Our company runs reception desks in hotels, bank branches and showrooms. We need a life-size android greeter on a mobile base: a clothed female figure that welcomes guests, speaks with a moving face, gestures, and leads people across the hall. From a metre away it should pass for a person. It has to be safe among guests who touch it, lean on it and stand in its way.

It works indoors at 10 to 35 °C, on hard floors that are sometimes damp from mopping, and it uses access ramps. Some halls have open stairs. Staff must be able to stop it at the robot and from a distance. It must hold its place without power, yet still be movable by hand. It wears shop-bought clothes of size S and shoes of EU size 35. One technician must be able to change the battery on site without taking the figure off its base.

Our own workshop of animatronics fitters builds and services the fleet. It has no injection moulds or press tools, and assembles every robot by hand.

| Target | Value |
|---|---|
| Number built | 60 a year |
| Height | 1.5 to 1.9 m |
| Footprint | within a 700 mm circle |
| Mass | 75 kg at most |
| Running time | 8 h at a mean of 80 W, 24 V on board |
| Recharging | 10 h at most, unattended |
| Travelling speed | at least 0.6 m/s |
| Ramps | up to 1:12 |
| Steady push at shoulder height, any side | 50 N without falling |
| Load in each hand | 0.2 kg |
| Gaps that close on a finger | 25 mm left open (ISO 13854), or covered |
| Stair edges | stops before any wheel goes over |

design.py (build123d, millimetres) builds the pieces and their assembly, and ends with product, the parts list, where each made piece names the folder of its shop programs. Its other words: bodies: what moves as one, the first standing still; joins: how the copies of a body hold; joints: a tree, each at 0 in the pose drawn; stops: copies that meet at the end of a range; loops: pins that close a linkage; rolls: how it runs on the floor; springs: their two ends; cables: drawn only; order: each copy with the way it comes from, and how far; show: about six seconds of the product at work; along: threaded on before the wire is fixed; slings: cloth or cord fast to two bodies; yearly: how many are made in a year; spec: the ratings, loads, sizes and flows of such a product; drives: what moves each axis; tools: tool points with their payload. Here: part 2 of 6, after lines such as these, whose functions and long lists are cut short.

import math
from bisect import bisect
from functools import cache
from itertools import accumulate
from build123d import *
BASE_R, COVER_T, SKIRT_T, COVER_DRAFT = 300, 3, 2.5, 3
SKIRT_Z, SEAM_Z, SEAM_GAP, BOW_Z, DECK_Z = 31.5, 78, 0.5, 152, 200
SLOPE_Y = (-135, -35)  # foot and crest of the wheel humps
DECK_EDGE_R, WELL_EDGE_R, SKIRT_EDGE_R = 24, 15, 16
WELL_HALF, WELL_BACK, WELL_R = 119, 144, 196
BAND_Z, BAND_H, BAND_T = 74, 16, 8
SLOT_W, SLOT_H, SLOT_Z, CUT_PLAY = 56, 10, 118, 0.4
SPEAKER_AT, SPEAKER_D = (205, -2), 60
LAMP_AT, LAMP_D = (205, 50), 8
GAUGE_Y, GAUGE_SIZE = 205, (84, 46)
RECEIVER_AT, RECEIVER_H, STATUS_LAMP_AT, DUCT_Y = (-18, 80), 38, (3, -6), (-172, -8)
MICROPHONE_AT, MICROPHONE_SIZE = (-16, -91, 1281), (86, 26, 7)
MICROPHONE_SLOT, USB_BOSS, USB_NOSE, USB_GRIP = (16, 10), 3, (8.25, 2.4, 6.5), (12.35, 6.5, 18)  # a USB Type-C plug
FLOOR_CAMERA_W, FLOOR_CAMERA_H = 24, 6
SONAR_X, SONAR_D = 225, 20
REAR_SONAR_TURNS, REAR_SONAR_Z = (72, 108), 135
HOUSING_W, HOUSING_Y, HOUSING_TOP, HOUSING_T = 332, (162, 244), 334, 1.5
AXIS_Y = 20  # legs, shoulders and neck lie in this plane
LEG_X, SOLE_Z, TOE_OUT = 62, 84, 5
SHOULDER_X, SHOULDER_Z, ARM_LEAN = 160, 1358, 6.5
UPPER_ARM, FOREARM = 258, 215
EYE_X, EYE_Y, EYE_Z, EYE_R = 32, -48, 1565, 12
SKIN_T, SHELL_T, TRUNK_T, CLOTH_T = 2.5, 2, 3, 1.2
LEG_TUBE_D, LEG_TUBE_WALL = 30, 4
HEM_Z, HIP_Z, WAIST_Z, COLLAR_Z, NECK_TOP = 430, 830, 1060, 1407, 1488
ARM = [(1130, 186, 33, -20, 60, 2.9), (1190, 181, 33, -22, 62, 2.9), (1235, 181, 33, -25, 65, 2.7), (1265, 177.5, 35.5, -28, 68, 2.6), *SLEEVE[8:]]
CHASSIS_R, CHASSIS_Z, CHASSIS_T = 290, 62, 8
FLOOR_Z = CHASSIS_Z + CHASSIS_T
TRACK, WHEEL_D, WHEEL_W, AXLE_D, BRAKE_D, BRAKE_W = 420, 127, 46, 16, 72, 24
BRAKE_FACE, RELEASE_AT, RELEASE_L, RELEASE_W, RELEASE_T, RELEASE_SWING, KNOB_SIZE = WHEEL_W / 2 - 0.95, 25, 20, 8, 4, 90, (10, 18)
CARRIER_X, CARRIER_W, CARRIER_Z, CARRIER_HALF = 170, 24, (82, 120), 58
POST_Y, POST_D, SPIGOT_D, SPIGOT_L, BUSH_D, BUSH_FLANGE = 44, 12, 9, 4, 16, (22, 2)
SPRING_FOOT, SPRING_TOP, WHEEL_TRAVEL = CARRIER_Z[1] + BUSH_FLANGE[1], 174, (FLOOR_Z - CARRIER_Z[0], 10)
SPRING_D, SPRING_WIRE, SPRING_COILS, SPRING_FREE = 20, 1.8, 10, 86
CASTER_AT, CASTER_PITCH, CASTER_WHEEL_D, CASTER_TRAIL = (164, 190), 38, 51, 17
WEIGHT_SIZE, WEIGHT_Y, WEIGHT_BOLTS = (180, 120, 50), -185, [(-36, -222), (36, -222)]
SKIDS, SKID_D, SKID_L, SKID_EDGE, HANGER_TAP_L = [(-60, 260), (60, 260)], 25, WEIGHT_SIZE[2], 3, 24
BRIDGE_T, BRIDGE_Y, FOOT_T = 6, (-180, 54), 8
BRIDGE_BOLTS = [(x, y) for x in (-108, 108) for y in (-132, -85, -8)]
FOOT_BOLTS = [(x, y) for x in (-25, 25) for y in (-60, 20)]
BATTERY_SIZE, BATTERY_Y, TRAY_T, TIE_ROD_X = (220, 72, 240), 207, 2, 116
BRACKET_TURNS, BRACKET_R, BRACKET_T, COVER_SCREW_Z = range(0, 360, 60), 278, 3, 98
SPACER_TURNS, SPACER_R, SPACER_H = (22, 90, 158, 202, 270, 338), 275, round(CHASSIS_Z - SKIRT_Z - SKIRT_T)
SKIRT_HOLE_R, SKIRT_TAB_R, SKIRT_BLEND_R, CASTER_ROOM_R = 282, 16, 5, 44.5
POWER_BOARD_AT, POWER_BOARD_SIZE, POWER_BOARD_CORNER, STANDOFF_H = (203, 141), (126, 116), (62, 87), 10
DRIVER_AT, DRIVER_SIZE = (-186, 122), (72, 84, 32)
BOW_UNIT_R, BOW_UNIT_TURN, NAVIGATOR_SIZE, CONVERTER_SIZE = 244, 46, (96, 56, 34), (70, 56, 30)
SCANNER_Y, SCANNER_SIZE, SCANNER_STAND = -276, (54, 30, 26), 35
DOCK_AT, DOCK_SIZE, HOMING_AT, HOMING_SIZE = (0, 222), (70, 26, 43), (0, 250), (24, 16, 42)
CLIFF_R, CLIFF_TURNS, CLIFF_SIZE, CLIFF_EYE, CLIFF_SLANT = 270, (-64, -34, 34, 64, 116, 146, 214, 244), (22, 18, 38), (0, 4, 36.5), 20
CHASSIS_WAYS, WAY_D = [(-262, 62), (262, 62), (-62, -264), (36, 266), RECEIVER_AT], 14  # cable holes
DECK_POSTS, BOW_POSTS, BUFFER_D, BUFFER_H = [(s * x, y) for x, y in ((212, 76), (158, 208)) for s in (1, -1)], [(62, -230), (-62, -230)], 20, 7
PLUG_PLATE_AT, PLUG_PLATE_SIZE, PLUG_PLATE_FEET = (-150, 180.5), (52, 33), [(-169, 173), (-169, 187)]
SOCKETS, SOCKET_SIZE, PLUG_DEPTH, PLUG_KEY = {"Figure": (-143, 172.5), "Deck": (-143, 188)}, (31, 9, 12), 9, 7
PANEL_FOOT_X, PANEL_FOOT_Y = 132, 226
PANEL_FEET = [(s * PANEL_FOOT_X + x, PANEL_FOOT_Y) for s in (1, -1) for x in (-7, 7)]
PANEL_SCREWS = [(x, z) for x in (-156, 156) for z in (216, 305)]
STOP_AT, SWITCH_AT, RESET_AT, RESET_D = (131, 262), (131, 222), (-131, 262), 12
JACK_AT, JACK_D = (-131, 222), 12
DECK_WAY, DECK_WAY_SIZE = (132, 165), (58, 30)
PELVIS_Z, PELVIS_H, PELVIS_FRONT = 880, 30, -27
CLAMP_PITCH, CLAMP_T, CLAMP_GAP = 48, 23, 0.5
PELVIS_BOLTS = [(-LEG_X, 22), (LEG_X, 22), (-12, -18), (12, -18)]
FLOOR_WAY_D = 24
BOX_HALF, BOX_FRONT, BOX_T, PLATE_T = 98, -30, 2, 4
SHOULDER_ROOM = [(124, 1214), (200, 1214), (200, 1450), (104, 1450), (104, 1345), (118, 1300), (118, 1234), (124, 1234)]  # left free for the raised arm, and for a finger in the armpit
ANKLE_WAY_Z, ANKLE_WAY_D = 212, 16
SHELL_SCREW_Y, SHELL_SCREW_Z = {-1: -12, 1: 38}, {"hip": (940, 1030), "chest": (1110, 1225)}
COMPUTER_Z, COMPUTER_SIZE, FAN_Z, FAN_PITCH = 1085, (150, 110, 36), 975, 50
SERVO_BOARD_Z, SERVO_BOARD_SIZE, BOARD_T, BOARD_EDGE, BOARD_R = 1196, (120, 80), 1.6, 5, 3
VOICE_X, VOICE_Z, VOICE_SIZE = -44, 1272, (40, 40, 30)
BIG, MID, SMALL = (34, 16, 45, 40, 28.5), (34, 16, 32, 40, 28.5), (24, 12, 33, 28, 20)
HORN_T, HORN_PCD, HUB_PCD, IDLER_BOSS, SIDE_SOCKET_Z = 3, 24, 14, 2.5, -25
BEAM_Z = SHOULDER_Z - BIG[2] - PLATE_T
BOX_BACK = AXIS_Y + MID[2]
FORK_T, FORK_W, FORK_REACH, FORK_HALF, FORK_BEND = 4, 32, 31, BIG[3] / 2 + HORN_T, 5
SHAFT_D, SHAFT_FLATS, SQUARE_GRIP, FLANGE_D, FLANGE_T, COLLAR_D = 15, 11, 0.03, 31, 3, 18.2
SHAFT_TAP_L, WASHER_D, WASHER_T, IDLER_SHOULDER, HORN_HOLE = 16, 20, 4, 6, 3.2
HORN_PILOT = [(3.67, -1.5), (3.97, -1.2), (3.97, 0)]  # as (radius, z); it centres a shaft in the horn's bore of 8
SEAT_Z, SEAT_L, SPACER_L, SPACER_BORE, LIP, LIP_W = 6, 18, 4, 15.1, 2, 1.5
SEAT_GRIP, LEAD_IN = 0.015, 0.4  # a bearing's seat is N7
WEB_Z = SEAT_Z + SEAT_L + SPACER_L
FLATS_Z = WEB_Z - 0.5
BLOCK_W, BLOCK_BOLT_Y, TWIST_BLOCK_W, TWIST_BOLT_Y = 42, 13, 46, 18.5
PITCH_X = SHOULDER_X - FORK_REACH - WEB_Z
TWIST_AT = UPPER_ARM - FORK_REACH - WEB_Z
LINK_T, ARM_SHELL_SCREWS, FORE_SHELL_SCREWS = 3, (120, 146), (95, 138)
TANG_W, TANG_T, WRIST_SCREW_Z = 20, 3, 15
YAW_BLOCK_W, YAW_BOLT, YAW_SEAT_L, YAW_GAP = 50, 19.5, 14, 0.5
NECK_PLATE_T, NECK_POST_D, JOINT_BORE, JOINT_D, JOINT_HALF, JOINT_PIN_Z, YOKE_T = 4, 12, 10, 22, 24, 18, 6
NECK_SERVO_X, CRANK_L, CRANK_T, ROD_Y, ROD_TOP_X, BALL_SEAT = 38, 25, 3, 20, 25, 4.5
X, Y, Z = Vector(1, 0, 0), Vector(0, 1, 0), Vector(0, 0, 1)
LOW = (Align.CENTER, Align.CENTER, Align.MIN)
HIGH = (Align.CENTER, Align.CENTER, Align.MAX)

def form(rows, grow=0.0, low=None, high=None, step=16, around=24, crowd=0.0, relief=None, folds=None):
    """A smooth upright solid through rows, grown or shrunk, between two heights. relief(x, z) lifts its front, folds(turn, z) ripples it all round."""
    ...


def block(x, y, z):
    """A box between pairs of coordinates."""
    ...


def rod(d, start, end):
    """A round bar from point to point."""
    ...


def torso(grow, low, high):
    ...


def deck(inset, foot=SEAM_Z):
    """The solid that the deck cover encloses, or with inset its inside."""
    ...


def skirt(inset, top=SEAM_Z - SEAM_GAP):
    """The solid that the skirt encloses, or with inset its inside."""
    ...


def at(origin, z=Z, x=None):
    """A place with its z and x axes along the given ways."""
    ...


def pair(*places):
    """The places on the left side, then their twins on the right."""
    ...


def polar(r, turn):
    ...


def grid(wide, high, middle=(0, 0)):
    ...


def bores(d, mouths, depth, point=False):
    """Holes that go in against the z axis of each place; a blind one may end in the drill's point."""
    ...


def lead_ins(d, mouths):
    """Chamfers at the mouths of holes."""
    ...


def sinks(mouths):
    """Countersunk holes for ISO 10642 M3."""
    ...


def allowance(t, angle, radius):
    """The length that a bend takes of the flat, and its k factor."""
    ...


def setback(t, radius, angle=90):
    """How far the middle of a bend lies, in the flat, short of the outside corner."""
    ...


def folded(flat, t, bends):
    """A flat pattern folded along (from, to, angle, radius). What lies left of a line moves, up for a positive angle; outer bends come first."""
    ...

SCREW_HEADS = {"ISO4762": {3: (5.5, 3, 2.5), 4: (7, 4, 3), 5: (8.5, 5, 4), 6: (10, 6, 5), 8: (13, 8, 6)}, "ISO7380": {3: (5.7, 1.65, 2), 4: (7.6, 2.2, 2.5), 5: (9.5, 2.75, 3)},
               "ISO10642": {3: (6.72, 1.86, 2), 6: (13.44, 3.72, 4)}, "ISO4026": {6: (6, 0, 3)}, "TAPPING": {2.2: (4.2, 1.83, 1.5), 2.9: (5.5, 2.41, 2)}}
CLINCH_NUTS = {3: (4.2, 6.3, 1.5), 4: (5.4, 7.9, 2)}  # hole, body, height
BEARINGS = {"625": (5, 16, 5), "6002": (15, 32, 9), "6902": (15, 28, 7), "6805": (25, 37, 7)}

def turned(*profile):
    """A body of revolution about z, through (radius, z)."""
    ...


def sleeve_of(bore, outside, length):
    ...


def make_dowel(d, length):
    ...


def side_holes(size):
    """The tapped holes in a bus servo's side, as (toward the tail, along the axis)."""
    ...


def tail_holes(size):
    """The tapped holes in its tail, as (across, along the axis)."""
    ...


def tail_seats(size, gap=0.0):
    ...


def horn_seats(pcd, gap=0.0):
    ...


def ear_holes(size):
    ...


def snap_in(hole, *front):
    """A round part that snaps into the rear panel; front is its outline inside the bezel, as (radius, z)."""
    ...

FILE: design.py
def make_reset_button():
    return snap_in(RESET_D, (4.4, 2), (4.4, 4), (0, 4.5))


def make_charging_socket():
    """For the hand charger's barrel plug, 5.5 x 2.5 after IEC 60130-10."""
    return snap_in(JACK_D, (2.9, 2), (2.9, -8), (1.25, -8), (1.25, 0), (0, 0.5))


def make_sonar():
    """A flush ultrasonic sensor."""
    r = SONAR_D / 2 - 0.05
    return turned((0, -16), (r, -16), (r, 1.2), (r - 0.6, 1.8), (r - 2, 1.8), (r - 2, 0.8), (r - 3, 0.8), (r - 3, 1.6), (0, 1.6))


def make_light_band():
    """LED strip in an opal sleeve; it covers the seam and lifts off with the deck cover."""
    lean = math.tan(math.radians(COVER_DRAFT))
    with BuildPart() as band:
        add(turned((BASE_R + 0.04, BAND_Z), (BASE_R + BAND_T, BAND_Z), (BASE_R + BAND_T, BAND_Z + BAND_H), (BASE_R - (BAND_Z + BAND_H - SEAM_Z) * lean + 0.04, BAND_Z + BAND_H), (BASE_R + 0.04, SEAM_Z)))
        fillet(band.edges().filter_by(GeomType.CIRCLE).filter_by(lambda e: e.radius > BASE_R + 1), 6)
    return band.part


def make_gauge():
    """The bezel and case of the charge gauge, which snaps into its window by a spring clip at each end."""
    with BuildPart() as gauge:
        Box(*GAUGE_SIZE, 2, align=LOW)
        Box(GAUGE_SIZE[0] - 5.2, GAUGE_SIZE[1] - 5.2, 13, align=HIGH)
        with Locations((0, 0, 2)):
            Box(GAUGE_SIZE[0] - 10, GAUGE_SIZE[1] - 12, 1, align=HIGH, mode=Mode.SUBTRACT)
        with Locations((0, 0, -HOUSING_T - 0.05)):
            Box(GAUGE_SIZE[0] - 4, 10, 2, align=HIGH)
    return gauge.part


def make_receiver():
    with BuildPart() as unit:
        Cylinder(24, RECEIVER_H, align=LOW)
        fillet(unit.edges().sort_by(Axis.Z)[-1], 7)
        add(Pos(26, 0, 14) * make_dowel(10, 34))
        Cylinder(10, 2, align=LOW, mode=Mode.SUBTRACT)
        add(bores(3, [at((x, 0, 0), -Z) for x in (-14, 14)], 7) + bores(LAMP_D, [Pos(*STATUS_LAMP_AT, RECEIVER_H)], 4), mode=Mode.SUBTRACT)
    return unit.part


def make_stop_button():
    """A latching mushroom button for the 22 mm hole of IEC 60947-5-1, with two opening contacts."""
    return turned((0, -42), (10, -42), (10, -12), (11, -12), (11, 0), (15, 0), (15, 7), (9, 7), (9, 14), (20, 14), (20, 22), (15, 27), (0, 29))


def make_main_switch():
    """A 30 A rocker that snaps into a 28 x 22 window."""
    with BuildPart() as switch:
        Box(32, 26, 2.5, align=LOW)
        Box(27.8, 21.8, 26, align=HIGH)
        Box(23, 17, 7, align=LOW)
        with Locations((0, 0, -HOUSING_T - 0.05)):
            Box(28.8, 6, 2, align=HIGH)
    return switch.part


def oblong(wide, high, depth):
    """A round-ended prism that stands on z = 0."""
    with BuildSketch() as outline:
        SlotOverall(wide, high)
    return Solid.extrude(outline.sketch.face(), Z * depth)


def floor_camera_room():
    return FLOOR_CAMERA * block((-FLOOR_CAMERA_W / 2, FLOOR_CAMERA_W / 2), (0, FLOOR_CAMERA_H), (-FLOOR_CAMERA_H, 0))


def make_microphone():
    """The line of four microphones at the neckline."""
    wide, high, deep = MICROPHONE_SIZE
    with BuildPart() as bar:
        with Locations(MICROPHONE_PLACE):
            Box(wide, high, deep, align=HIGH)
            CounterSinkHole(1.5, 3, 2.5, 100)
            with Locations((0, 8)):
                with GridLocations(22, 0, 4, 1):
                    Hole(1, 1.5)
        add([*bores(7, MICROPHONE_FEET, 28), USB_PLACE * oblong(*MICROPHONE_SLOT, -USB_BOSS - 1)])
        add(torso(0, WAIST_Z - 4, COLLAR_Z), mode=Mode.SUBTRACT)
        add(bores(4.6, MICROPHONE_FEET, 11) + bores(2.5, MICROPHONE_FEET, 30) + [USB_PLACE * oblong(*USB_NOSE[:2], -USB_NOSE[2]), floor_camera_room()], mode=Mode.SUBTRACT)
    return bar.part


def make_floor_camera():
    """The depth camera in the bar's lower edge looks 45 degrees down, over the neckline, and sees the floor from 0.5 to 3 m ahead of the casters."""
    eye = FLOOR_CAMERA * at((0, 2.5, -2.5), Z - Y, X)
    with BuildPart() as camera:
        add(floor_camera_room())
        add([eye * block((-15, 15), (-9, 9), (0, 9)), *bores(4, [eye * Pos(x, 0) for x in (-6, 6)], 0.5)], mode=Mode.SUBTRACT)
    return camera.part


def make_microphone_plug():
    """The socket's springs grip its nose."""
    with BuildPart() as plug:
        add([oblong(*USB_GRIP), oblong(USB_NOSE[0] + 0.04, USB_NOSE[1] + 0.04, 0.2 - USB_NOSE[2])])
    return plug.part


def make_joint_hub():
    """One half of a universal joint after DIN 808, 10 x 22 x 48; the cross lies at the origin, its pins along x."""
    with BuildPart() as hub:
        add(rod(JOINT_D, (0, 0, -4.5), (0, 0, JOINT_HALF)))
        add([block((-6.1, 6.1), (-12, 12), (-5, 10)), *(block((-12, 12), (s * 4, s * 12), (-5, 10)) for s in (1, -1))], mode=Mode.SUBTRACT)
        add([rod(4.06, (-12, 0, 0), (12, 0, 0)), rod(JOINT_BORE, (0, 0, 12), (0, 0, 30)), rod(4, (-12, 0, JOINT_PIN_Z), (12, 0, JOINT_PIN_Z))], mode=Mode.SUBTRACT)
    return hub.part


def make_joint_cross():
    with BuildPart() as cross:
        Box(12.1, 12.1, 7)
        chamfer(cross.edges().filter_by(Axis.Z), 3)
        add([rod(4, (-10.5, 0, 0), (10.5, 0, 0)), rod(4, (0, -10.5, 0), (0, 10.5, 0))])
    return cross.part


def make_rod_ball():
    """The ball of an M3 rod end, with a collar on each side; its bore lies along z."""
    with BuildPart() as ball:
        Sphere(4)
        Cylinder(2.3, 2 * BALL_SEAT)
        Hole(1.55)
    return ball.part


ROD_END_L = 20


def make_rod_end():
    """Its shank points along x."""
    with BuildPart() as eye:
        Cylinder(6, 3.4)
        add(rod(5, (7, 0, 0), (ROD_END_L, 0, 0)))
        add(block((4, 8), (-2, 2), (-1.7, 1.7)))
        Sphere(4.04, mode=Mode.SUBTRACT)
        add(bores(3, [at((ROD_END_L, 0, 0), X)], 11), mode=Mode.SUBTRACT)
    return eye.part


def make_iris():
    """An acrylic cabochon, ground to the eyeball's curve."""
    with BuildPart() as iris:
        Sphere(EYE_R)
        add(rod(12.4, (0, 0, 9.05), (0, 0, 14)), mode=Mode.INTERSECT)
    return iris.part


# ---------------------------------------------------------------- base

BOW_UNITS = [Rot(0, 0, s * BOW_UNIT_TURN) * Pos(0, -BOW_UNIT_R, FLOOR_Z) for s in (-1, 1)]
CASTERS = grid(2 * CASTER_AT[0], 2 * CASTER_AT[1])
UNDER = lambda x, y: at((x, y, CHASSIS_Z), -Z, X)
DRIVER_PLACE = Pos(*DRIVER_AT, FLOOR_Z) * Rot(0, 0, 90)
UNIT_EARS = [place * Pos(*ear) for place, size in ((DRIVER_PLACE, DRIVER_SIZE), (BOW_UNITS[0], NAVIGATOR_SIZE), (BOW_UNITS[1], CONVERTER_SIZE)) for ear in ear_holes(size)]
CLIFF_PLACES = [at((*polar(CLIFF_R, turn), CHASSIS_Z), -Z, (*polar(1, turn + 90), 0)) for turn in CLIFF_TURNS]
UNDER_EARS = [place * Pos(*ear) for place, size in ((UNDER(*DOCK_AT), DOCK_SIZE), (UNDER(*HOMING_AT), HOMING_SIZE), *((cliff, CLIFF_SIZE) for cliff in CLIFF_PLACES)) for ear in ear_holes(size)]
SCANNER_FEET = [(x, SCANNER_Y) for x, _ in ear_holes(SCANNER_SIZE)]
POWER_BOARD_HOLES = [(x - POWER_BOARD_CORNER[0] * (x > 0 < y), y) for x, y in grid(*(v - 2 * BOARD_EDGE for v in POWER_BOARD_SIZE))]
POWER_BOARD_FEET = [(POWER_BOARD_AT[0] + x, POWER_BOARD_AT[1] + y) for x, y in POWER_BOARD_HOLES]
TIE_RODS = [(s * TIE_ROD_X, BATTERY_Y - 10) for s in (1, -1)]
BATTERY_TOP = FLOOR_Z + TRAY_T + BATTERY_SIZE[2]
CHASSIS_TAPS = {5: [*(p for c in CASTERS for p in grid(CASTER_PITCH, CASTER_PITCH, c)), *TIE_RODS, *DECK_POSTS, *BOW_POSTS, *PLUG_PLATE_FEET],
                4: [*(polar(BRACKET_R, turn) for turn in BRACKET_TURNS), *(polar(SPACER_R, turn) for turn in SPACER_TURNS)],
                3: [*((e.position.X, e.position.Y) for e in UNIT_EARS + UNDER_EARS), *SCANNER_FEET, *POWER_BOARD_FEET]}
RECEIVER_FEET = [(RECEIVER_AT[0] + x, RECEIVER_AT[1]) for x in (-14, 14)]
DUCT_SCREWS = [(0, DUCT_Y[1] - 14), (0, DUCT_Y[1] - 50)]
ON_COVER = lambda turn, z: Rot(0, 0, turn) * Pos(BASE_R, 0, SEAM_Z) * Rot(0, -COVER_DRAFT, 0) * at((0, 0, z - SEAM_Z), X)
COVER_SEATS = [ON_COVER(turn, COVER_SCREW_Z) for turn in BRACKET_TURNS if turn <= 180]  # the bow rests on its two posts, and two brackets centre it
BAND_WAY = ON_COVER(45, SEAM_Z + 6)
SLOPE_TURN = 2 * math.degrees(math.atan2(DECK_Z - BOW_Z, SLOPE_Y[1] - SLOPE_Y[0]))
SONAR_PLACES = [Pos(s * SONAR_X, sum(SLOPE_Y) / 2, (BOW_Z + DECK_Z) / 2) * Rot(SLOPE_TURN, 0, 0) for s in (1, -1)] + [ON_COVER(turn, REAR_SONAR_Z) for turn in REAR_SONAR_TURNS]
POST_FEET = grid(2 * CARRIER_X, 2 * POST_Y)


def plate(flat, t, taps=None):
    """A flat pattern given its thickness, with through holes tapped in it: {thread: [points]}."""
    with BuildPart() as sheet:
        extrude(flat, t)
        for d, points in (taps or {}).items():
            with Locations(*points):
                Hole(d / 2)
    return sheet.part


def punch(d, points):
    """Round holes in the sketch that is being drawn."""
    with Locations(*points) as spots:
        return [place * Face(Wire.make_circle(d / 2)) for place in spots.local_locations]


def window(x, front, wide, deep):
    with BuildSketch(Plane((x, front, DECK_Z))) as outline:
        RectangleRounded(wide, deep, 4.5, align=(Align.CENTER, Align.MIN))
    return outline.sketch.face()


def deck_openings():
    """What is routed through the flat of the deck, each as (name, outline)."""
    front = BATTERY_Y - BATTERY_SIZE[1] / 2 - 1.5
    disc = lambda d, x, y: Pos(x, y, DECK_Z) * Face(Wire.make_circle((d + CUT_PLAY) / 2))
    return [("battery shaft", window(0, front, BATTERY_SIZE[0] + 6, BATTERY_SIZE[1] + 3)), *(("way to the plugs", window(s * DECK_WAY[0], DECK_WAY[1], *DECK_WAY_SIZE)) for s in (1, -1)),
            *(("room for a tie rod", window(x, y - 12, 24, 24)) for x, y in TIE_RODS),
            *(("speaker", disc(SPEAKER_D - 8, s * SPEAKER_AT[0], SPEAKER_AT[1])) for s in (1, -1)), *(("presence sensor", disc(LAMP_D, s * LAMP_AT[0], LAMP_AT[1])) for s in (1, -1))]


def make_deck_cover():
    with BuildPart() as cover:
        add(deck(0))
        add(deck(COVER_T, SEAM_Z - 5), mode=Mode.SUBTRACT)
        add([Solid.extrude(Pos(0, 0, 1) * outline, Z * -7) for _, outline in deck_openings()], mode=Mode.SUBTRACT)
        with BuildSketch(Plane.XZ.offset(BASE_R - 15)):
            add(Pos(0, SLOT_Z) * slot_outline(0))
        extrude(amount=20, mode=Mode.SUBTRACT)
        add(bores(SONAR_D, [p * Pos(0, 0, 5) for p in SONAR_PLACES], 12), mode=Mode.SUBTRACT)
        add(bores(3.4, [Pos(*p, DECK_Z + 1) for p in PANEL_FEET], 6) + sinks(COVER_SEATS), mode=Mode.SUBTRACT)
        add(bores(4, [BAND_WAY * Pos(0, 0, 2)], 8), mode=Mode.SUBTRACT)
    return cover.part


def skirt_opening(inset=0):
    """Its floor is cut out but for a tab at each screw."""
    inner = SKIRT_HOLE_R - SKIRT_BLEND_R
    half = math.degrees(math.acos((inner ** 2 + SKIRT_HOLE_R ** 2 - (SKIRT_TAB_R + SKIRT_BLEND_R) ** 2) / (2 * inner * SKIRT_HOLE_R)))
    with BuildSketch(Plane.XY.offset(SKIRT_Z)) as opening:
        with BuildLine():
            for turn, following in zip(SPACER_TURNS, SPACER_TURNS[1:] + SPACER_TURNS[:1]):
                tab, rim = Vector(polar(SKIRT_HOLE_R, turn)), [polar(SKIRT_HOLE_R - inset, to) for to in (turn - half, turn + half, following - half)]
                flanks = [tab + (Vector(polar(inner, to)) - tab).normalized() * (SKIRT_TAB_R + inset) for to in (turn - half, turn + half)]
                RadiusArc(rim[0], flanks[0], inset - SKIRT_BLEND_R)
                ThreePointArc(flanks[0], polar(SKIRT_HOLE_R - SKIRT_TAB_R - inset, turn), flanks[1])
                RadiusArc(flanks[1], rim[1], inset - SKIRT_BLEND_R)
                RadiusArc(rim[1], rim[2], inset - SKIRT_HOLE_R)
        make_face()
    return opening.sketch


def make_skirt():
    """With room for the casters to swivel."""
    with BuildPart() as tray:
        add(skirt(0))
        add(skirt(SKIRT_T, SEAM_Z + 5), mode=Mode.SUBTRACT)
        extrude(skirt_opening(), 5, both=True, mode=Mode.SUBTRACT)
        add(bores(2 * CASTER_ROOM_R, [Pos(*p, SKIRT_Z + SKIRT_EDGE_R) for p in CASTERS], SKIRT_EDGE_R + 1), mode=Mode.SUBTRACT)
        add(bores(5, [Pos(*polar(SPACER_R, turn), SKIRT_Z + 5) for turn in SPACER_TURNS], 6), mode=Mode.SUBTRACT)
    return tray.part


def slot_outline(play):
    with BuildSketch() as flat:
        RectangleRounded(SLOT_W - play, SLOT_H - play, 2.2)
    return flat.sketch


def make_slot_window():
    return plate(slot_outline(CUT_PLAY), COVER_T)


def chassis_flat():
    with BuildSketch() as flat:
        Circle(CHASSIS_R)
        for s in (1, -1):
            with BuildSketch(mode=Mode.PRIVATE) as well:
                with Locations((s * (TRACK / 2 + 2), 0)):
                    Rectangle(WHEEL_W + 12, WHEEL_D + 8)
                with Locations((s * (CARRIER_X - 10), 0)):
                    Rectangle(68, 46)
                with Locations((s * (TRACK + WHEEL_W) / 2, 0)):
                    Rectangle(2 * (BRAKE_W + RELEASE_T) + 4, BRAKE_D + 10)
                fillet(well.vertices(), 5)
            add(well.sketch, mode=Mode.SUBTRACT)
        add(punch(16, [(s * LEG_X + x, AXIS_Y + y) for s in (1, -1) for x, y in FOOT_BOLTS]) + punch(WAY_D, CHASSIS_WAYS), mode=Mode.SUBTRACT)
        add(punch(9, DUCT_SCREWS + WEIGHT_BOLTS + SKIDS) + punch(6.6, BRIDGE_BOLTS), mode=Mode.SUBTRACT)
    return flat.sketch


def make_chassis():
    """The wheel posts stand in reamed holes."""
    with BuildPart() as chassis:
        add(plate(chassis_flat(), CHASSIS_T, CHASSIS_TAPS))
        for d, points in ((SPIGOT_D, POST_FEET), (3.4, RECEIVER_FEET)):
            with Locations(*points):
                Hole(d / 2)
    return chassis.part


WEIGHT_TAPS = [Pos(x, y - WEIGHT_Y) for x, y in WEIGHT_BOLTS]
SKID_PROFILE = [(SKID_D / 2 - SKID_EDGE, -SKID_L), (SKID_D / 2, SKID_EDGE - SKID_L)]


def make_counterweight():
    """Flat bar under the bow. It balances the battery, so that the centre of mass lies over the axle, and it is the bow's anti-tip skid."""
    with BuildPart() as weight:
        Box(*WEIGHT_SIZE, align=HIGH)
        add(bores(8, WEIGHT_TAPS, HANGER_TAP_L, point=True), mode=Mode.SUBTRACT)
    return weight.part


def make_stern_skid():
    """It stands 12 over the floor, clear of a ramp of 1 in 12, and catches the robot if it is pushed back. The pair also guides the dock's tongue to the contacts."""
    with BuildPart() as skid:
        add(turned((0, -SKID_L), *SKID_PROFILE, (SKID_D / 2, 0), (0, 0)))
        add(bores(8, [Pos()], HANGER_TAP_L, point=True), mode=Mode.SUBTRACT)
    return skid.part


def bridge_flat():
    with BuildSketch() as flat:
        with Locations((0, sum(BRIDGE_Y) / 2)):
            RectangleRounded(2 * WELL_HALF + 4, BRIDGE_Y[1] - BRIDGE_Y[0], 25)
        add(punch(9, [(s * LEG_X + x, AXIS_Y + y) for s in (1, -1) for x, y in FOOT_BOLTS]) + punch(4.5, DUCT_SCREWS), mode=Mode.SUBTRACT)
    return flat.sketch


def make_foot_bridge():
    return plate(bridge_flat(), BRIDGE_T, {6: BRIDGE_BOLTS})


def make_cable_duct():
    with BuildPart() as duct:
        with BuildSketch():
            with Locations((0, sum(DUCT_Y) / 2)):
                SlotOverall(DUCT_Y[1] - DUCT_Y[0], 21, rotation=90)
        extrude(amount=22)
        fillet(duct.edges().group_by(Axis.Z)[-1], 9)
        add(block((-7, 7), (DUCT_Y[0] - 1, DUCT_SCREWS[1][1] - 8), (0, 15)), mode=Mode.SUBTRACT)
        add(bores(2.4, [at((*p, 0), -Z) for p in DUCT_SCREWS], 9), mode=Mode.SUBTRACT)
    return duct.part


def carrier_outline():
    """The wheel carrier seen along the axle, which lies at the origin."""
    low, high = (z - WHEEL_D / 2 for z in CARRIER_Z)
    with BuildSketch() as outline:
        with Locations((0, (low + high) / 2)):
            RectangleRounded(2 * CARRIER_HALF, high - low, 3)
        with Locations((0, 8)):
            RectangleRounded(32, 48, 8)
        fillet(outline.vertices().filter_by(lambda v: abs(v.X) < 17 and abs(v.Y - low) < 0.1), 6.5)
    return outline.sketch


BUSH_SEATS = [at((s * POST_Y, CARRIER_Z[1] - WHEEL_D / 2, CARRIER_W / 2), Y) for s in (1, -1)]
AXLE_SCREW = at((0, -16, CARRIER_W / 2), -Y)


def make_wheel_carrier():
    with BuildPart() as carrier:
        extrude(carrier_outline(), CARRIER_W)
        Hole(AXLE_D / 2)
        add(bores(BUSH_D, BUSH_SEATS, CARRIER_Z[1] - CARRIER_Z[0] + 1) + bores(6, [AXLE_SCREW], 12), mode=Mode.SUBTRACT)
        add(lead_ins(BUSH_D, BUSH_SEATS) + lead_ins(AXLE_D, [Pos(0, 0, CARRIER_W)]), mode=Mode.SUBTRACT)
    return carrier.part


def post_profile():
    """Spigot, journal, stop shoulder, spring guide and head, as (radius, z) from the foot."""
    stop, head = SPRING_FOOT + WHEEL_TRAVEL[1] - FLOOR_Z, SPRING_TOP - FLOOR_Z
    spigot, journal, guide, rim = SPIGOT_D / 2 - 0.015, POST_D / 2 - 0.04, SPRING_D / 2 - SPRING_WIRE - 0.75, SPRING_D / 2 + 0.5
    return [(spigot - LEAD_IN, -SPIGOT_L), (spigot, LEAD_IN - SPIGOT_L), (spigot, 0), (journal - 0.2, 0), (journal, 0.6), (journal, stop), (guide, stop), (guide, head), (rim, head), (rim, head + 3.5), (rim - 0.5, head + 4)]


def make_wheel_post():
    with BuildPart() as post:
        add(turned((0, -SPIGOT_L), *post_profile(), (0, post_profile()[-1][1])))
        add(bores(6, [at((0, 0, -SPIGOT_L), -Z)], 18, point=True), mode=Mode.SUBTRACT)
    return post.part


def make_wheel_spring():
    """It presses with 60 N, and with 39 N when the wheel has dropped all the way. Drawn as its envelope."""
    with BuildPart() as spring:
        add(sleeve_of(SPRING_D - 2 * SPRING_WIRE, SPRING_D, SPRING_TOP - SPRING_FOOT))
    return spring.part


BRACKET_CORNER = BASE_R - COVER_T - 0.15 + (SEAM_Z - FLOOR_Z) * math.tan(math.radians(COVER_DRAFT)) - BRACKET_R
BRACKET_LINE = BRACKET_CORNER - setback(BRACKET_T, BRACKET_T, 90 + COVER_DRAFT)
BRACKET_BENDS = [((BRACKET_LINE, 12), (BRACKET_LINE, -12), 90 + COVER_DRAFT, BRACKET_T)]
BRACKET_TAP = Pos(-BRACKET_R, 0, -FLOOR_Z) * COVER_SEATS[0] * Pos(0, 0, -COVER_T - 0.15)


def cover_bracket_flat():
    with BuildSketch() as flat:
        with Locations((-8, 0)):
            RectangleRounded(BRACKET_LINE + 41, 18, 3, align=(Align.MIN, Align.CENTER))
        SlotOverall(7.5, 4.5, mode=Mode.SUBTRACT)
    return flat.sketch


def make_cover_bracket():
    """Its slot lets it be set against the formed cover."""
    with BuildPart() as bracket:
        add(folded(cover_bracket_flat(), BRACKET_T, BRACKET_BENDS))
        add(bores(3, [BRACKET_TAP * Pos(0, 0, 1)], BRACKET_T + 2), mode=Mode.SUBTRACT)
    return bracket.part


TRAY_END, TRAY_LINE = (size / 2 + 0.3 + TRAY_T - setback(TRAY_T, 2) for size in BATTERY_SIZE[:2])
TRAY_BENDS = [*(((-s * 100, s * TRAY_LINE), (s * 100, s * TRAY_LINE), 90, 2) for s in (1, -1)), *((*[(s * TRAY_END, 30), (s * TRAY_END, 2)][::s], 90, 2) for s in (1, -1))]


def battery_tray_flat():
    with BuildSketch() as flat:
        RectangleRounded(190, 2 * TRAY_LINE + 50, 4)
        with Locations((0, TIE_RODS[0][1] - BATTERY_Y)):
            RectangleRounded(2 * TIE_ROD_X + 20, 20, 4)
        with Locations((0, 16)):
            RectangleRounded(2 * TRAY_END + 30, 24, 4)
        add(punch(5.5, [(x, y - BATTERY_Y) for x, y in TIE_RODS]), mode=Mode.SUBTRACT)
    return flat.sketch


def make_battery_tray():
    with BuildPart() as tray:
        add(folded(battery_tray_flat(), TRAY_T, TRAY_BENDS))
    return tray.part


def battery_bar_flat():
    with BuildSketch() as flat:
        SlotCenterToCenter(2 * TIE_ROD_X, 18)
        add(punch(5.5, [(s * TIE_ROD_X, 0) for s in (1, -1)]), mode=Mode.SUBTRACT)
    return flat.sketch


def make_battery_bar():
    """Two tie rods draw it down on the battery."""
    return plate(battery_bar_flat(), BRIDGE_T)


def plug_plate_flat():
    with BuildSketch() as flat:
        with Locations(PLUG_PLATE_AT):
            RectangleRounded(*PLUG_PLATE_SIZE, 3)
        with Locations(*SOCKETS.values()):
            Rectangle(*SOCKET_SIZE[:2], mode=Mode.SUBTRACT)
        add(punch(5.5, PLUG_PLATE_FEET), mode=Mode.SUBTRACT)
    return flat.sketch


def make_plug_plate():
    """Figure and deck cover are unplugged here, under the hood, and gauge, switches and charging socket at their own push-on terminals. The cover then lifts 200 up the legs, and bares fuses and units."""
    return plate(plug_plate_flat(), TRAY_T)


# The rear housing is a panel that stands on the deck and a hood that lifts off it, so that the battery comes out.
# The hood is drawn about the middle of its top's underside.
HOOD_Y, HOOD_HALF, HOOD_H = sum(HOUSING_Y) / 2, (HOUSING_Y[1] - HOUSING_Y[0]) / 2, HOUSING_TOP - DECK_Z
HOOD_BACK = setback(HOUSING_T, HOUSING_T)
HOOD_END, HOOD_FRONT = HOUSING_W / 2 - HOOD_BACK, HOOD_BACK - HOOD_HALF
HOOD_FOOT, HOOD_LIP = HOOD_END + HOOD_H - HOOD_BACK, HOOD_HALF - HOOD_BACK
HOOD_ZONE = allowance(HOUSING_T, 90, HOUSING_T)[0] / 2
HOOD_BENDS = [(start, end, -90, HOUSING_T) for start, end in (
    ((HOOD_END + 3, HOOD_LIP), (HOOD_FOOT - 3, HOOD_LIP)), ((3 - HOOD_FOOT, HOOD_LIP), (-HOOD_END - 3, HOOD_LIP)),
    ((HOOD_END - HOOD_ZONE, HOOD_FRONT), (HOOD_ZONE - HOOD_END, HOOD_FRONT)),
    *([(s * HOOD_END, 60), (s * HOOD_END, HOOD_FRONT + HOOD_ZONE - 0.2)][::s] for s in (1, -1)))]
HOOD_PLACE, PANEL_Y = Pos(0, HOOD_Y, HOUSING_TOP - HOUSING_T), HOUSING_Y[1] + HOUSING_T
PANEL_LINE = DECK_Z + HOOD_BACK
PANEL_BENDS = [((s * PANEL_FOOT_X + 15, PANEL_LINE), (s * PANEL_FOOT_X - 15, PANEL_LINE), 90, HOUSING_T) for s in (1, -1)]


def rear_hood_flat():
    zone = HOOD_ZONE
    with BuildSketch() as flat:
        with Locations((0, HOOD_FRONT + zone)):
            Rectangle(2 * HOOD_FOOT, HOOD_LIP - HOOD_FRONT - 2 * zone, align=(Align.CENTER, Align.MIN))
            Rectangle(2 * (HOOD_END - zone) - 1, HOOD_H - HOOD_BACK + zone, align=(Align.CENTER, Align.MAX))
        with Locations((0, HOOD_LIP - zone)):
            Rectangle(2 * (HOOD_END - zone), HOOD_HALF - HOOD_LIP + zone, align=(Align.CENTER, Align.MIN))
        with Locations(*[(s * ((HOOD_END + HOOD_FOOT) / 2 + 8), HOOD_LIP) for s in (1, -1)]):
            RectangleRounded(HOOD_FOOT - HOOD_END - 26, 29, 3)
        add(punch(CLINCH_NUTS[3][0], [(math.copysign(HOOD_FOOT + DECK_Z - z, x), HOOD_LIP + HOOD_END - abs(x)) for x, z in PANEL_SCREWS]), mode=Mode.SUBTRACT)
        with Locations((0, GAUGE_Y - HOOD_Y)):
            Rectangle(*(size - 5 + CUT_PLAY for size in GAUGE_SIZE), mode=Mode.SUBTRACT)
        with Locations((-20, HOOD_FRONT + HOOD_BACK - HOOD_H)):
            RectangleRounded(64, 18, 3, mode=Mode.SUBTRACT)
    return flat.sketch


def make_rear_hood():
    with BuildPart() as hood:
        add(folded(rear_hood_flat(), HOUSING_T, HOOD_BENDS))
    return hood.part


def rear_panel_flat():
    """In x and height; two feet fold forward."""
    with BuildSketch() as flat:
        with Locations((0, DECK_Z + 0.5)):
            RectangleRounded(HOUSING_W, HOOD_H - 0.5, 3, align=(Align.CENTER, Align.MIN))
        with Locations((PANEL_FOOT_X, DECK_Z), (-PANEL_FOOT_X, DECK_Z)):
            Rectangle(32, 10, mode=Mode.SUBTRACT)
            with Locations((0, -7)):
                RectangleRounded(28, 34, 3)
        add(punch(CLINCH_NUTS[3][0], [(x, PANEL_LINE + HOOD_BACK + y - PANEL_Y) for x, y in PANEL_FEET]) + punch(3.4, PANEL_SCREWS) + punch(22.3, [STOP_AT]), mode=Mode.SUBTRACT)
        add(punch(RESET_D, [RESET_AT]) + punch(JACK_D, [JACK_AT]), mode=Mode.SUBTRACT)
        with Locations(SWITCH_AT):
            Rectangle(28, 22, mode=Mode.SUBTRACT)
        with Locations((-60, DECK_Z + HOOD_H / 2)):
            with GridLocations(12, 0, 9, 1):
                SlotOverall(50, 4, rotation=90, mode=Mode.SUBTRACT)
    return flat.sketch


def make_rear_panel():
    with BuildPart() as panel:
        add(folded(rear_panel_flat(), HOUSING_T, PANEL_BENDS))
    return panel.part


def board_outline(size, corner=None):
    """With corner, so much is cut off at +x, +y."""
    with BuildSketch() as outline:
        Rectangle(*size)
        if corner:
            with Locations((size[0] / 2, size[1] / 2)):
                Polygon((0, 0), (-corner[0], 0), (0, -corner[1]), align=None, mode=Mode.SUBTRACT)
        fillet(outline.vertices(), BOARD_R)
    return outline.sketch


SERVO_BOARD_HOLES = grid(*(v - 2 * BOARD_EDGE for v in SERVO_BOARD_SIZE))


def make_power_board():
    return plate(board_outline(POWER_BOARD_SIZE, POWER_BOARD_CORNER), BOARD_T, {3.2: POWER_BOARD_HOLES})


def make_servo_board():
    return plate(board_outline(SERVO_BOARD_SIZE), BOARD_T, {3.2: SERVO_BOARD_HOLES})


# ---------------------------------------------------------------- skeleton

TUBE_FOOT, TUBE_TOP = SOLE_Z - FOOT_T + 1, PELVIS_Z + PELVIS_H - 1
BOX_Z = PELVIS_Z + PELVIS_H + PLATE_T
WALL = lambda x, z, gap=0: at((x, BOX_BACK - gap, z), -Y, X)  # on the inside of the chest's back wall
PITCH_SERVO = at((PITCH_X, AXIS_Y, SHOULDER_Z), X, -Z)
YAW_SERVO = at((0, AXIS_Y, BEAM_Z - YAW_SEAT_L - YAW_GAP), Z, Y)
BLOCK_BOLTS = [(s * (PITCH_X + SEAT_Z + (SEAT_L + LIP) / 2), AXIS_Y + t * BLOCK_BOLT_Y) for s in (1, -1) for t in (1, -1)]
SERVO_BOARD_FEET = [(x, SERVO_BOARD_Z + y) for x, y in SERVO_BOARD_HOLES]
COMPUTER_EARS = [(x, COMPUTER_Z) for x, _ in ear_holes(COMPUTER_SIZE)]
VOICE_EARS = [(VOICE_X, VOICE_Z + z) for z, _ in ear_holes(VOICE_SIZE)]
BEAM_WAYS = [(0, -20), (44, 0), (-44, 0)]


def foot_plate_flat():
    with BuildSketch() as flat:
        with Locations((0, -65)):
            RectangleRounded(74, 200, 14)
        Circle(LEG_TUBE_D / 2 + 0.15, mode=Mode.SUBTRACT)
    return flat.sketch


def make_foot_plate():
    return plate(foot_plate_flat(), FOOT_T, {8: FOOT_BOLTS})


def make_leg_tube():
    with BuildPart() as tube:
        with BuildSketch(Plane.XY.offset(TUBE_FOOT)):
            Circle(LEG_TUBE_D / 2)
            Circle(LEG_TUBE_D / 2 - LEG_TUBE_WALL, mode=Mode.SUBTRACT)
        extrude(amount=TUBE_TOP - TUBE_FOOT)
        add(rod(ANKLE_WAY_D, (0, 5, ANKLE_WAY_Z), (0, 20, ANKLE_WAY_Z)), mode=Mode.SUBTRACT)
    return tube.part


def make_ankle_grommet():
    """As it lies in the curved wall of a leg tube."""
    way = lambda d: rod(d, (0, 0, ANKLE_WAY_Z), (0, LEG_TUBE_D, ANKLE_WAY_Z))
    with BuildPart() as liner:
        add(Pos(0, 0, ANKLE_WAY_Z - 10) * sleeve_of(LEG_TUBE_D - 2 * LEG_TUBE_WALL - 2, LEG_TUBE_D + 2, 20))
        add(way(ANKLE_WAY_D + 2), mode=Mode.INTERSECT)
        add([way(ANKLE_WAY_D - 2), make_leg_tube()], mode=Mode.SUBTRACT)
    return liner.part


def pelvis_outline():
    """In plan, about the middle between the legs; the half-round seats grip the leg tubes."""
    with BuildSketch() as outline:
        with Locations((0, CLAMP_GAP)):
            RectangleRounded(200, 31, 3, align=(Align.CENTER, Align.MIN))
        with Locations((0, PELVIS_FRONT)):
            RectangleRounded(44, 42, 6, align=(Align.CENTER, Align.MIN))
        fillet(outline.vertices().filter_by(lambda v: abs(v.X) < 23 and abs(v.Y - CLAMP_GAP) < 0.1), 6.5)
        add(punch(LEG_TUBE_D, [(LEG_X, 0), (-LEG_X, 0)]), mode=Mode.SUBTRACT)
    return outline.sketch


CLAMP_MOUTHS = lambda x, y: [at((x + s * CLAMP_PITCH / 2, y, PELVIS_H / 2), -Y) for s in (1, -1)]


def make_pelvis_beam():
    with BuildPart() as beam:
        extrude(pelvis_outline(), PELVIS_H)
        add(bores(6, [Pos(*p, PELVIS_H) for p in PELVIS_BOLTS], 18, point=True), mode=Mode.SUBTRACT)
        add(bores(8, CLAMP_MOUTHS(LEG_X, CLAMP_GAP) + CLAMP_MOUTHS(-LEG_X, CLAMP_GAP), 22, point=True), mode=Mode.SUBTRACT)
    return beam.part


def leg_clamp_outline():
    with BuildSketch() as outline:
        with Locations((0, -CLAMP_GAP)):
            RectangleRounded(66, CLAMP_T - CLAMP_GAP, 3, align=(Align.CENTER, Align.MAX))
        Circle(LEG_TUBE_D / 2, mode=Mode.SUBTRACT)
    return outline.sketch


def make_leg_clamp():
    with BuildPart() as clamp:
        extrude(leg_clamp_outline(), PELVIS_H)
        add(bores(9, CLAMP_MOUTHS(0, -CLAMP_T), CLAMP_T), mode=Mode.SUBTRACT)
    return clamp.part

def chest_floor_flat():
    with BuildSketch() as flat:
        with Locations((0, (BOX_FRONT + BOX_BACK + BOX_T) / 2)):
            RectangleRounded(2 * BOX_HALF + 12, BOX_BACK + BOX_T - BOX_FRONT + 12, 8)
        add(punch(6.6, [(x, y + AXIS_Y) for x, y in PELVIS_BOLTS]) + punch(FLOOR_WAY_D, [(LEG_X, AXIS_Y), (-LEG_X, AXIS_Y)]), mode=Mode.SUBTRACT)
    return flat.sketch


def make_chest_floor():
    return plate(chest_floor_flat(), PLATE_T)


# The chest box is drawn in x and height on the outside of its back wall; its sides fold forward.
BOX_LINE = BOX_HALF - setback(BOX_T, 2)
BOX_BENDS = [((s * BOX_LINE, 1110 + s * 210), (s * BOX_LINE, 1110 - s * 210), 90, 2) for s in (1, -1)]
BOX_PLACE = at((0, BOX_BACK + BOX_T, 0), -Y, X)
SHELL_SEATS = {(tier, way): pair(*(at((BOX_HALF, SHELL_SCREW_Y[way], z), X) for z in heights)) for tier, heights in SHELL_SCREW_Z.items() for way in (-1, 1)}
WALL_NUTS = SERVO_BOARD_FEET + COMPUTER_EARS + VOICE_EARS


def chest_box_flat():
    unfolded = lambda y: BOX_LINE + BOX_BACK + BOX_T - y - setback(BOX_T, 2)
    with BuildSketch() as flat:
        with Locations((0, BOX_Z)):
            Rectangle(2 * unfolded(BOX_FRONT), BEAM_Z - BOX_Z, align=(Align.CENTER, Align.MIN))
        sides = [(math.copysign(unfolded(p.Y), p.X), p.Z) for seats in SHELL_SEATS.values() for p in (seat.position for seat in seats)]
        add(punch(CLINCH_NUTS[4][0], sides) + punch(CLINCH_NUTS[3][0], WALL_NUTS), mode=Mode.SUBTRACT)
        add(punch(56, [(0, FAN_Z)]) + punch(3.4, grid(FAN_PITCH, FAN_PITCH, (0, FAN_Z))), mode=Mode.SUBTRACT)
        add(punch(4, [(y, YAW_SERVO.position.Z + z) for y, z in tail_holes(MID)]), mode=Mode.SUBTRACT)
    return flat.sketch


def make_chest_box():
    with BuildPart() as box:
        add(folded(chest_box_flat(), BOX_T, BOX_BENDS))
    return box.part


def shoulder_beam_flat():
    end = PITCH_X + SEAT_Z + SEAT_L + LIP
    side = [(BOX_HALF + 6, BOX_FRONT - 6), (end, AXIS_Y - 24), (end, AXIS_Y + 24), (BOX_HALF + 6, BOX_BACK + 8)]
    with BuildSketch() as flat:
        Polygon(*side, *[(-x, y) for x, y in side[::-1]], align=None)
        fillet(flat.vertices(), 5)
        add(punch(34, [(0, AXIS_Y)]) + punch(5, grid(2 * YAW_BOLT, 2 * YAW_BOLT, (0, AXIS_Y))) + punch(5.5, BLOCK_BOLTS) + punch(WAY_D, BEAM_WAYS), mode=Mode.SUBTRACT)
        add(punch(3.4, [(p.position.X, p.position.Y) for p in pair(*(PITCH_SERVO * seat for seat in tail_seats(BIG)))]), mode=Mode.SUBTRACT)
    return flat.sketch


def make_shoulder_beam():
    return plate(shoulder_beam_flat(), PLATE_T)


def shell_bosses(seats, within, d):
    """Bosses that run from the seats out to a shell, and the counterbored holes in them; the floor under the screw is 2 thick."""
    bosses = [seat * Pos(0, 0, 0.05) * Solid.make_cylinder(d + 2.4, 60) & within for seat in seats]
    return bosses, [seat * turned((0, -1), (d / 2 + 0.3, -1), (d / 2 + 0.3, 2), (d + 0.4, 2), (d + 0.4, 70), (0, 70)) for seat in seats]


MICROPHONE_PLACE = at(MICROPHONE_AT, -Y, X)
MICROPHONE_FEET = [MICROPHONE_PLACE * Pos(x, 1) for x in (-22, 22)]
MICROPHONE_WAY = MICROPHONE_PLACE * Pos(0, 1)
USB_PLACE = MICROPHONE_WAY * at((0, 0, -MICROPHONE_SIZE[2] - USB_BOSS), -Z, X)
FLOOR_CAMERA = MICROPHONE_PLACE * Pos(-MICROPHONE_AT[0], -MICROPHONE_SIZE[1] / 2)


def torso_shell(tier, way):
    """The front (way -1) or back (way 1) half of the hips or the chest."""
    low, high = (HIP_Z, WAIST_Z - 0.3) if tier == "hip" else (WAIST_Z, COLLAR_Z)
    bosses, holes = shell_bosses(SHELL_SEATS[tier, way], torso(-0.8, low, high), 4)
    with BuildPart() as shell:
        add(torso(0, low, high))
        add(torso(-TRUNK_T, low - 3, high + 1.5), mode=Mode.SUBTRACT)
        add(block((-200, 200), (AXIS_Y + way * 0.15, -way * 200), (low - 5, high + 5)), mode=Mode.SUBTRACT)
        add(bosses)
        add(holes, mode=Mode.SUBTRACT)
        with BuildSketch(Plane.XZ):
            for s in (1, -1):
                Polygon(*[(s * x, z) for x, z in SHOULDER_ROOM[::s]], align=None)
        extrude(amount=150, both=True, mode=Mode.SUBTRACT)
    return shell.part


def make_hip_front():
    return torso_shell("hip", -1)


def make_hip_back():
    """With vents behind the fan."""
    with BuildPart() as shell:
        add(torso_shell("hip", 1))
        with BuildSketch(Plane.XZ.offset(-70)):
            with Locations((0, FAN_Z)):
                with GridLocations(0, 10, 1, 6):
                    SlotOverall(70, 5)
        extrude(amount=-60, mode=Mode.SUBTRACT)
    return shell.part


def make_chest_front():
    """With bosses for the microphone bar, a slot for its plug, and sound holes ahead of the speaker."""
    with BuildPart() as shell:
        add(torso_shell("chest", -1))
        add([boss & torso(-0.8, WAIST_Z, COLLAR_Z) for boss in bores(7, MICROPHONE_FEET, 28)])
        add(bores(1.8, MICROPHONE_FEET, 30) + [MICROPHONE_WAY * oblong(*MICROPHONE_SLOT, -30)], mode=Mode.SUBTRACT)
        add(bores(5, [at((x, -130, 1238), -Y) for x in (-16, -8, 0, 8, 16)], 70), mode=Mode.SUBTRACT)
    return shell.part


def make_chest_back():
    return torso_shell("chest", 1)


# ---------------------------------------------------------------- arms

SHOULDER = Pos(SHOULDER_X, AXIS_Y, SHOULDER_Z)
LEANS = [Pos(s * SHOULDER_X, AXIS_Y, SHOULDER_Z) * Rot(0, -s * ARM_LEAN, 0) for s in (1, -1)]
LEAN = LEANS[0]
ELBOWS = [lean * Pos(0, 0, -UPPER_ARM) for lean in LEANS]


def bearing_block(outline, bearing, depth=SEAT_L):
    """A housing for a pair of bearings: the seat opens at z = 0, and a lip closes its far end."""
    r = (BEARINGS[bearing][1] - SEAT_GRIP) / 2
    with BuildPart() as housing:
        extrude(outline, depth + LIP)
        add(turned((0, 0), (r + 0.4, 0), (r, 0.4), (r, depth), (r - LIP_W, depth), (r - LIP_W, depth + LIP), (0, depth + LIP)), mode=Mode.SUBTRACT)
    return housing.part


def shoulder_block_outline():
    """Seen along the pitch axis; its foot lies toward +x."""
    with BuildSketch() as outline:
        Circle(BLOCK_W / 2)
        Rectangle(BIG[2], BLOCK_W, align=(Align.MIN, Align.CENTER))
    return outline.sketch


SHOULDER_BLOCK_TAPS = [at((BIG[2], s * BLOCK_BOLT_Y, (SEAT_L + LIP) / 2), X) for s in (1, -1)]
TWIST_BLOCK_TAPS = [at((t * TWIST_BOLT_Y, s * MID[0] / 2, (SEAT_L + LIP) / 2), Y * s) for s in (1, -1) for t in (1, -1)]


def make_shoulder_block():
    with BuildPart() as housing:
        add(bearing_block(shoulder_block_outline(), "6002"))
        add(bores(5, SHOULDER_BLOCK_TAPS, 13, point=True), mode=Mode.SUBTRACT)
    return housing.part


def twist_block_outline():
    with BuildSketch() as outline:
        RectangleRounded(TWIST_BLOCK_W, MID[0], 1.5)
    return outline.sketch


def make_twist_block():
    with BuildPart() as housing:
        add(bearing_block(twist_block_outline(), "6902"))
        add(bores(3, TWIST_BLOCK_TAPS, 8, point=True), mode=Mode.SUBTRACT)
    return housing.part


def shaft_profile():
    """Pilot, flange, collar and journal, as (radius, z) from the horn's face."""
    end = WEB_Z + FORK_T - 0.3
    return [*HORN_PILOT, (FLANGE_D / 2, 0), (FLANGE_D / 2, FLANGE_T), (COLLAR_D / 2, FLANGE_T), (COLLAR_D / 2, SEAT_Z), (SHAFT_D / 2, SEAT_Z), (SHAFT_D / 2, end - 0.5), (SHAFT_D / 2 - 0.5, end)]


def make_joint_shaft():
    """The same shaft serves shoulder pitch and arm twist; its square is pressed into the fork, so that it drives without play."""
    profile = shaft_profile()
    with BuildPart() as shaft:
        add(turned((0, profile[0][1]), *profile, (0, profile[-1][1])))
        add([Rot(0, 0, turn) * block(((SHAFT_FLATS + SQUARE_GRIP) / 2, 10), (-10, 10), (FLATS_Z, 40)) for turn in range(0, 360, 90)], mode=Mode.SUBTRACT)
        add([Rot(0, 0, turn) * at(((SHAFT_FLATS + SQUARE_GRIP) / 2 - LEAD_IN, 0, profile[-1][1]), X + Z, Y) * block((-10, 10), (-2, 2), (0, 2)) for turn in range(0, 360, 90)], mode=Mode.SUBTRACT)
        add(bores(3.4, horn_seats(HORN_PCD, FLANGE_T), FLANGE_T) + bores(6, [Pos(0, 0, profile[-1][1])], SHAFT_TAP_L, point=True), mode=Mode.SUBTRACT)
    return shaft.part


def make_shaft_spacer():
    with BuildPart() as spacer:
        add(sleeve_of(SPACER_BORE, COLLAR_D, SPACER_L))
    return spacer.part


WASHER_RIM, WASHER_BORE = [(WASHER_D / 2 - 1, WASHER_T), (WASHER_D / 2, WASHER_T - 1)], 6.6


def make_fork_washer():
    """Countersunk for ISO 10642 M6. It covers the square all round, and clamps fork, spacer and inner rings against the shaft's collar."""
    r, head = WASHER_BORE / 2, SCREW_HEADS["ISO10642"][6][0] / 2
    with BuildPart() as washer:
        add(turned(*WASHER_RIM, (WASHER_D / 2, 0), (r, 0), (r, WASHER_T - head + r), (head, WASHER_T)))
    return washer.part


FORK_LINE = FORK_HALF + FORK_T - setback(FORK_T, FORK_BEND)
FORK_EYE = FORK_LINE + FORK_REACH - setback(FORK_T, FORK_BEND)
FORK_BENDS = [((s * FORK_LINE, s * 20), (s * FORK_LINE, -s * 20), 90, FORK_BEND) for s in (1, -1)]
IDLER_BORE, IDLER_SEAT = at((-FORK_HALF - FORK_T, 0, FORK_REACH), -X), BEARINGS["625"][1] - SEAT_GRIP
FORK_HOLES = [at((FORK_HALF, 0, FORK_REACH), X, Z) * seat for seat in horn_seats(HORN_PCD, FORK_T)]


def joint_fork_flat():
    with BuildSketch() as flat:
        SlotCenterToCenter(2 * FORK_EYE, FORK_W)
        Circle(SHAFT_FLATS / 2 + 0.1, mode=Mode.SUBTRACT)  # guides the broach
    return flat.sketch


def make_joint_fork():
    """The same fork serves shoulder roll and elbow: one cheek takes the servo's horn, the other a flanged idler bearing that floats on its shoulder screw."""
    with BuildPart() as fork:
        add(folded(joint_fork_flat(), FORK_T, FORK_BENDS))
        add(bores(IDLER_SEAT, [IDLER_BORE], FORK_T + 1) + lead_ins(IDLER_SEAT, [IDLER_BORE]) + bores(HORN_HOLE, FORK_HOLES, FORK_T + 1), mode=Mode.SUBTRACT)
        Box(SHAFT_FLATS, SHAFT_FLATS, FORK_T, align=LOW, mode=Mode.SUBTRACT)
    return fork.part


MIDDLE = HORN_T + BIG[3] / 2
UPPER_SERVO_HOLES = [*((x, z + MIDDLE) for x, z in side_holes(BIG)), *((TWIST_AT + z, x) for x, z in side_holes(MID)[1:3])]
UPPER_BLOCK_HOLES = [(TWIST_AT + SEAT_Z + (SEAT_L + LIP) / 2, s * TWIST_BOLT_Y) for s in (1, -1)]
FORE_PLATE_HOLES = [(x, z + MIDDLE) for x, z in side_holes(MID)]


def upper_arm_plate_flat():
    """x runs down the arm from the roll axis, y toward the back."""
    end = TWIST_AT + SEAT_Z + SEAT_L + LIP
    with BuildSketch() as flat:
        Polygon((18, -16), (175, -16), (200, -23), (end, -23), (end, 23), (200, 23), (192, 30), (158, 30), (135, 16), (18, 16), align=None)
        fillet(flat.vertices(), 3)
        add(punch(3.4, UPPER_SERVO_HOLES + UPPER_BLOCK_HOLES), mode=Mode.SUBTRACT)
        with Locations((66, 0)):
            SlotOverall(36, 14, mode=Mode.SUBTRACT)
    return flat.sketch


def make_upper_arm_plate():
    return plate(upper_arm_plate_flat(), LINK_T, {3: [(x, 0) for x in ARM_SHELL_SCREWS]})


def forearm_plate_flat():
    with BuildSketch() as flat:
        Polygon((6, -15), (40, -15), (148, -8), (148, 8), (40, 15), (6, 15), align=None)
        fillet(flat.vertices(), 3)
        add(punch(3.4, FORE_PLATE_HOLES), mode=Mode.SUBTRACT)
        with Locations((60, 0)):
            SlotOverall(40, 12, mode=Mode.SUBTRACT)
    return flat.sketch


def make_forearm_plate():
    return plate(forearm_plate_flat(), LINK_T, {3: [(x, 0) for x in FORE_SHELL_SCREWS]})


ARM_SHELL_SEATS = {way: [LEAN * at((way * (BIG[0] / 2 + LINK_T), 0, -s), X * way) for s in ARM_SHELL_SCREWS] for way in (1, -1)}
FORE_SHELL_SEATS = [at((0, way * (MID[0] / 2 + LINK_T), -s), Y * way) for way in (1, -1) for s in FORE_SHELL_SCREWS]
WRIST_SEAT = at((TANG_T / 2, 0, WRIST_SCREW_Z - FOREARM), X)


@cache
def arm_form(grow, low=None):
    return form(ARM, grow - CLOTH_T, low, step=18, around=24)


def through_y(outline, grow=0):
    """An outline in x and z, carried through the figure from front to back."""
    with BuildSketch(Plane.XZ) as view:
        Polygon(*outline, align=None)
        if grow:
            offset(amount=grow, kind=Kind.INTERSECTION)
    return Pos(0, -150) * Solid.extrude(view.sketch.face(), Y * 300)
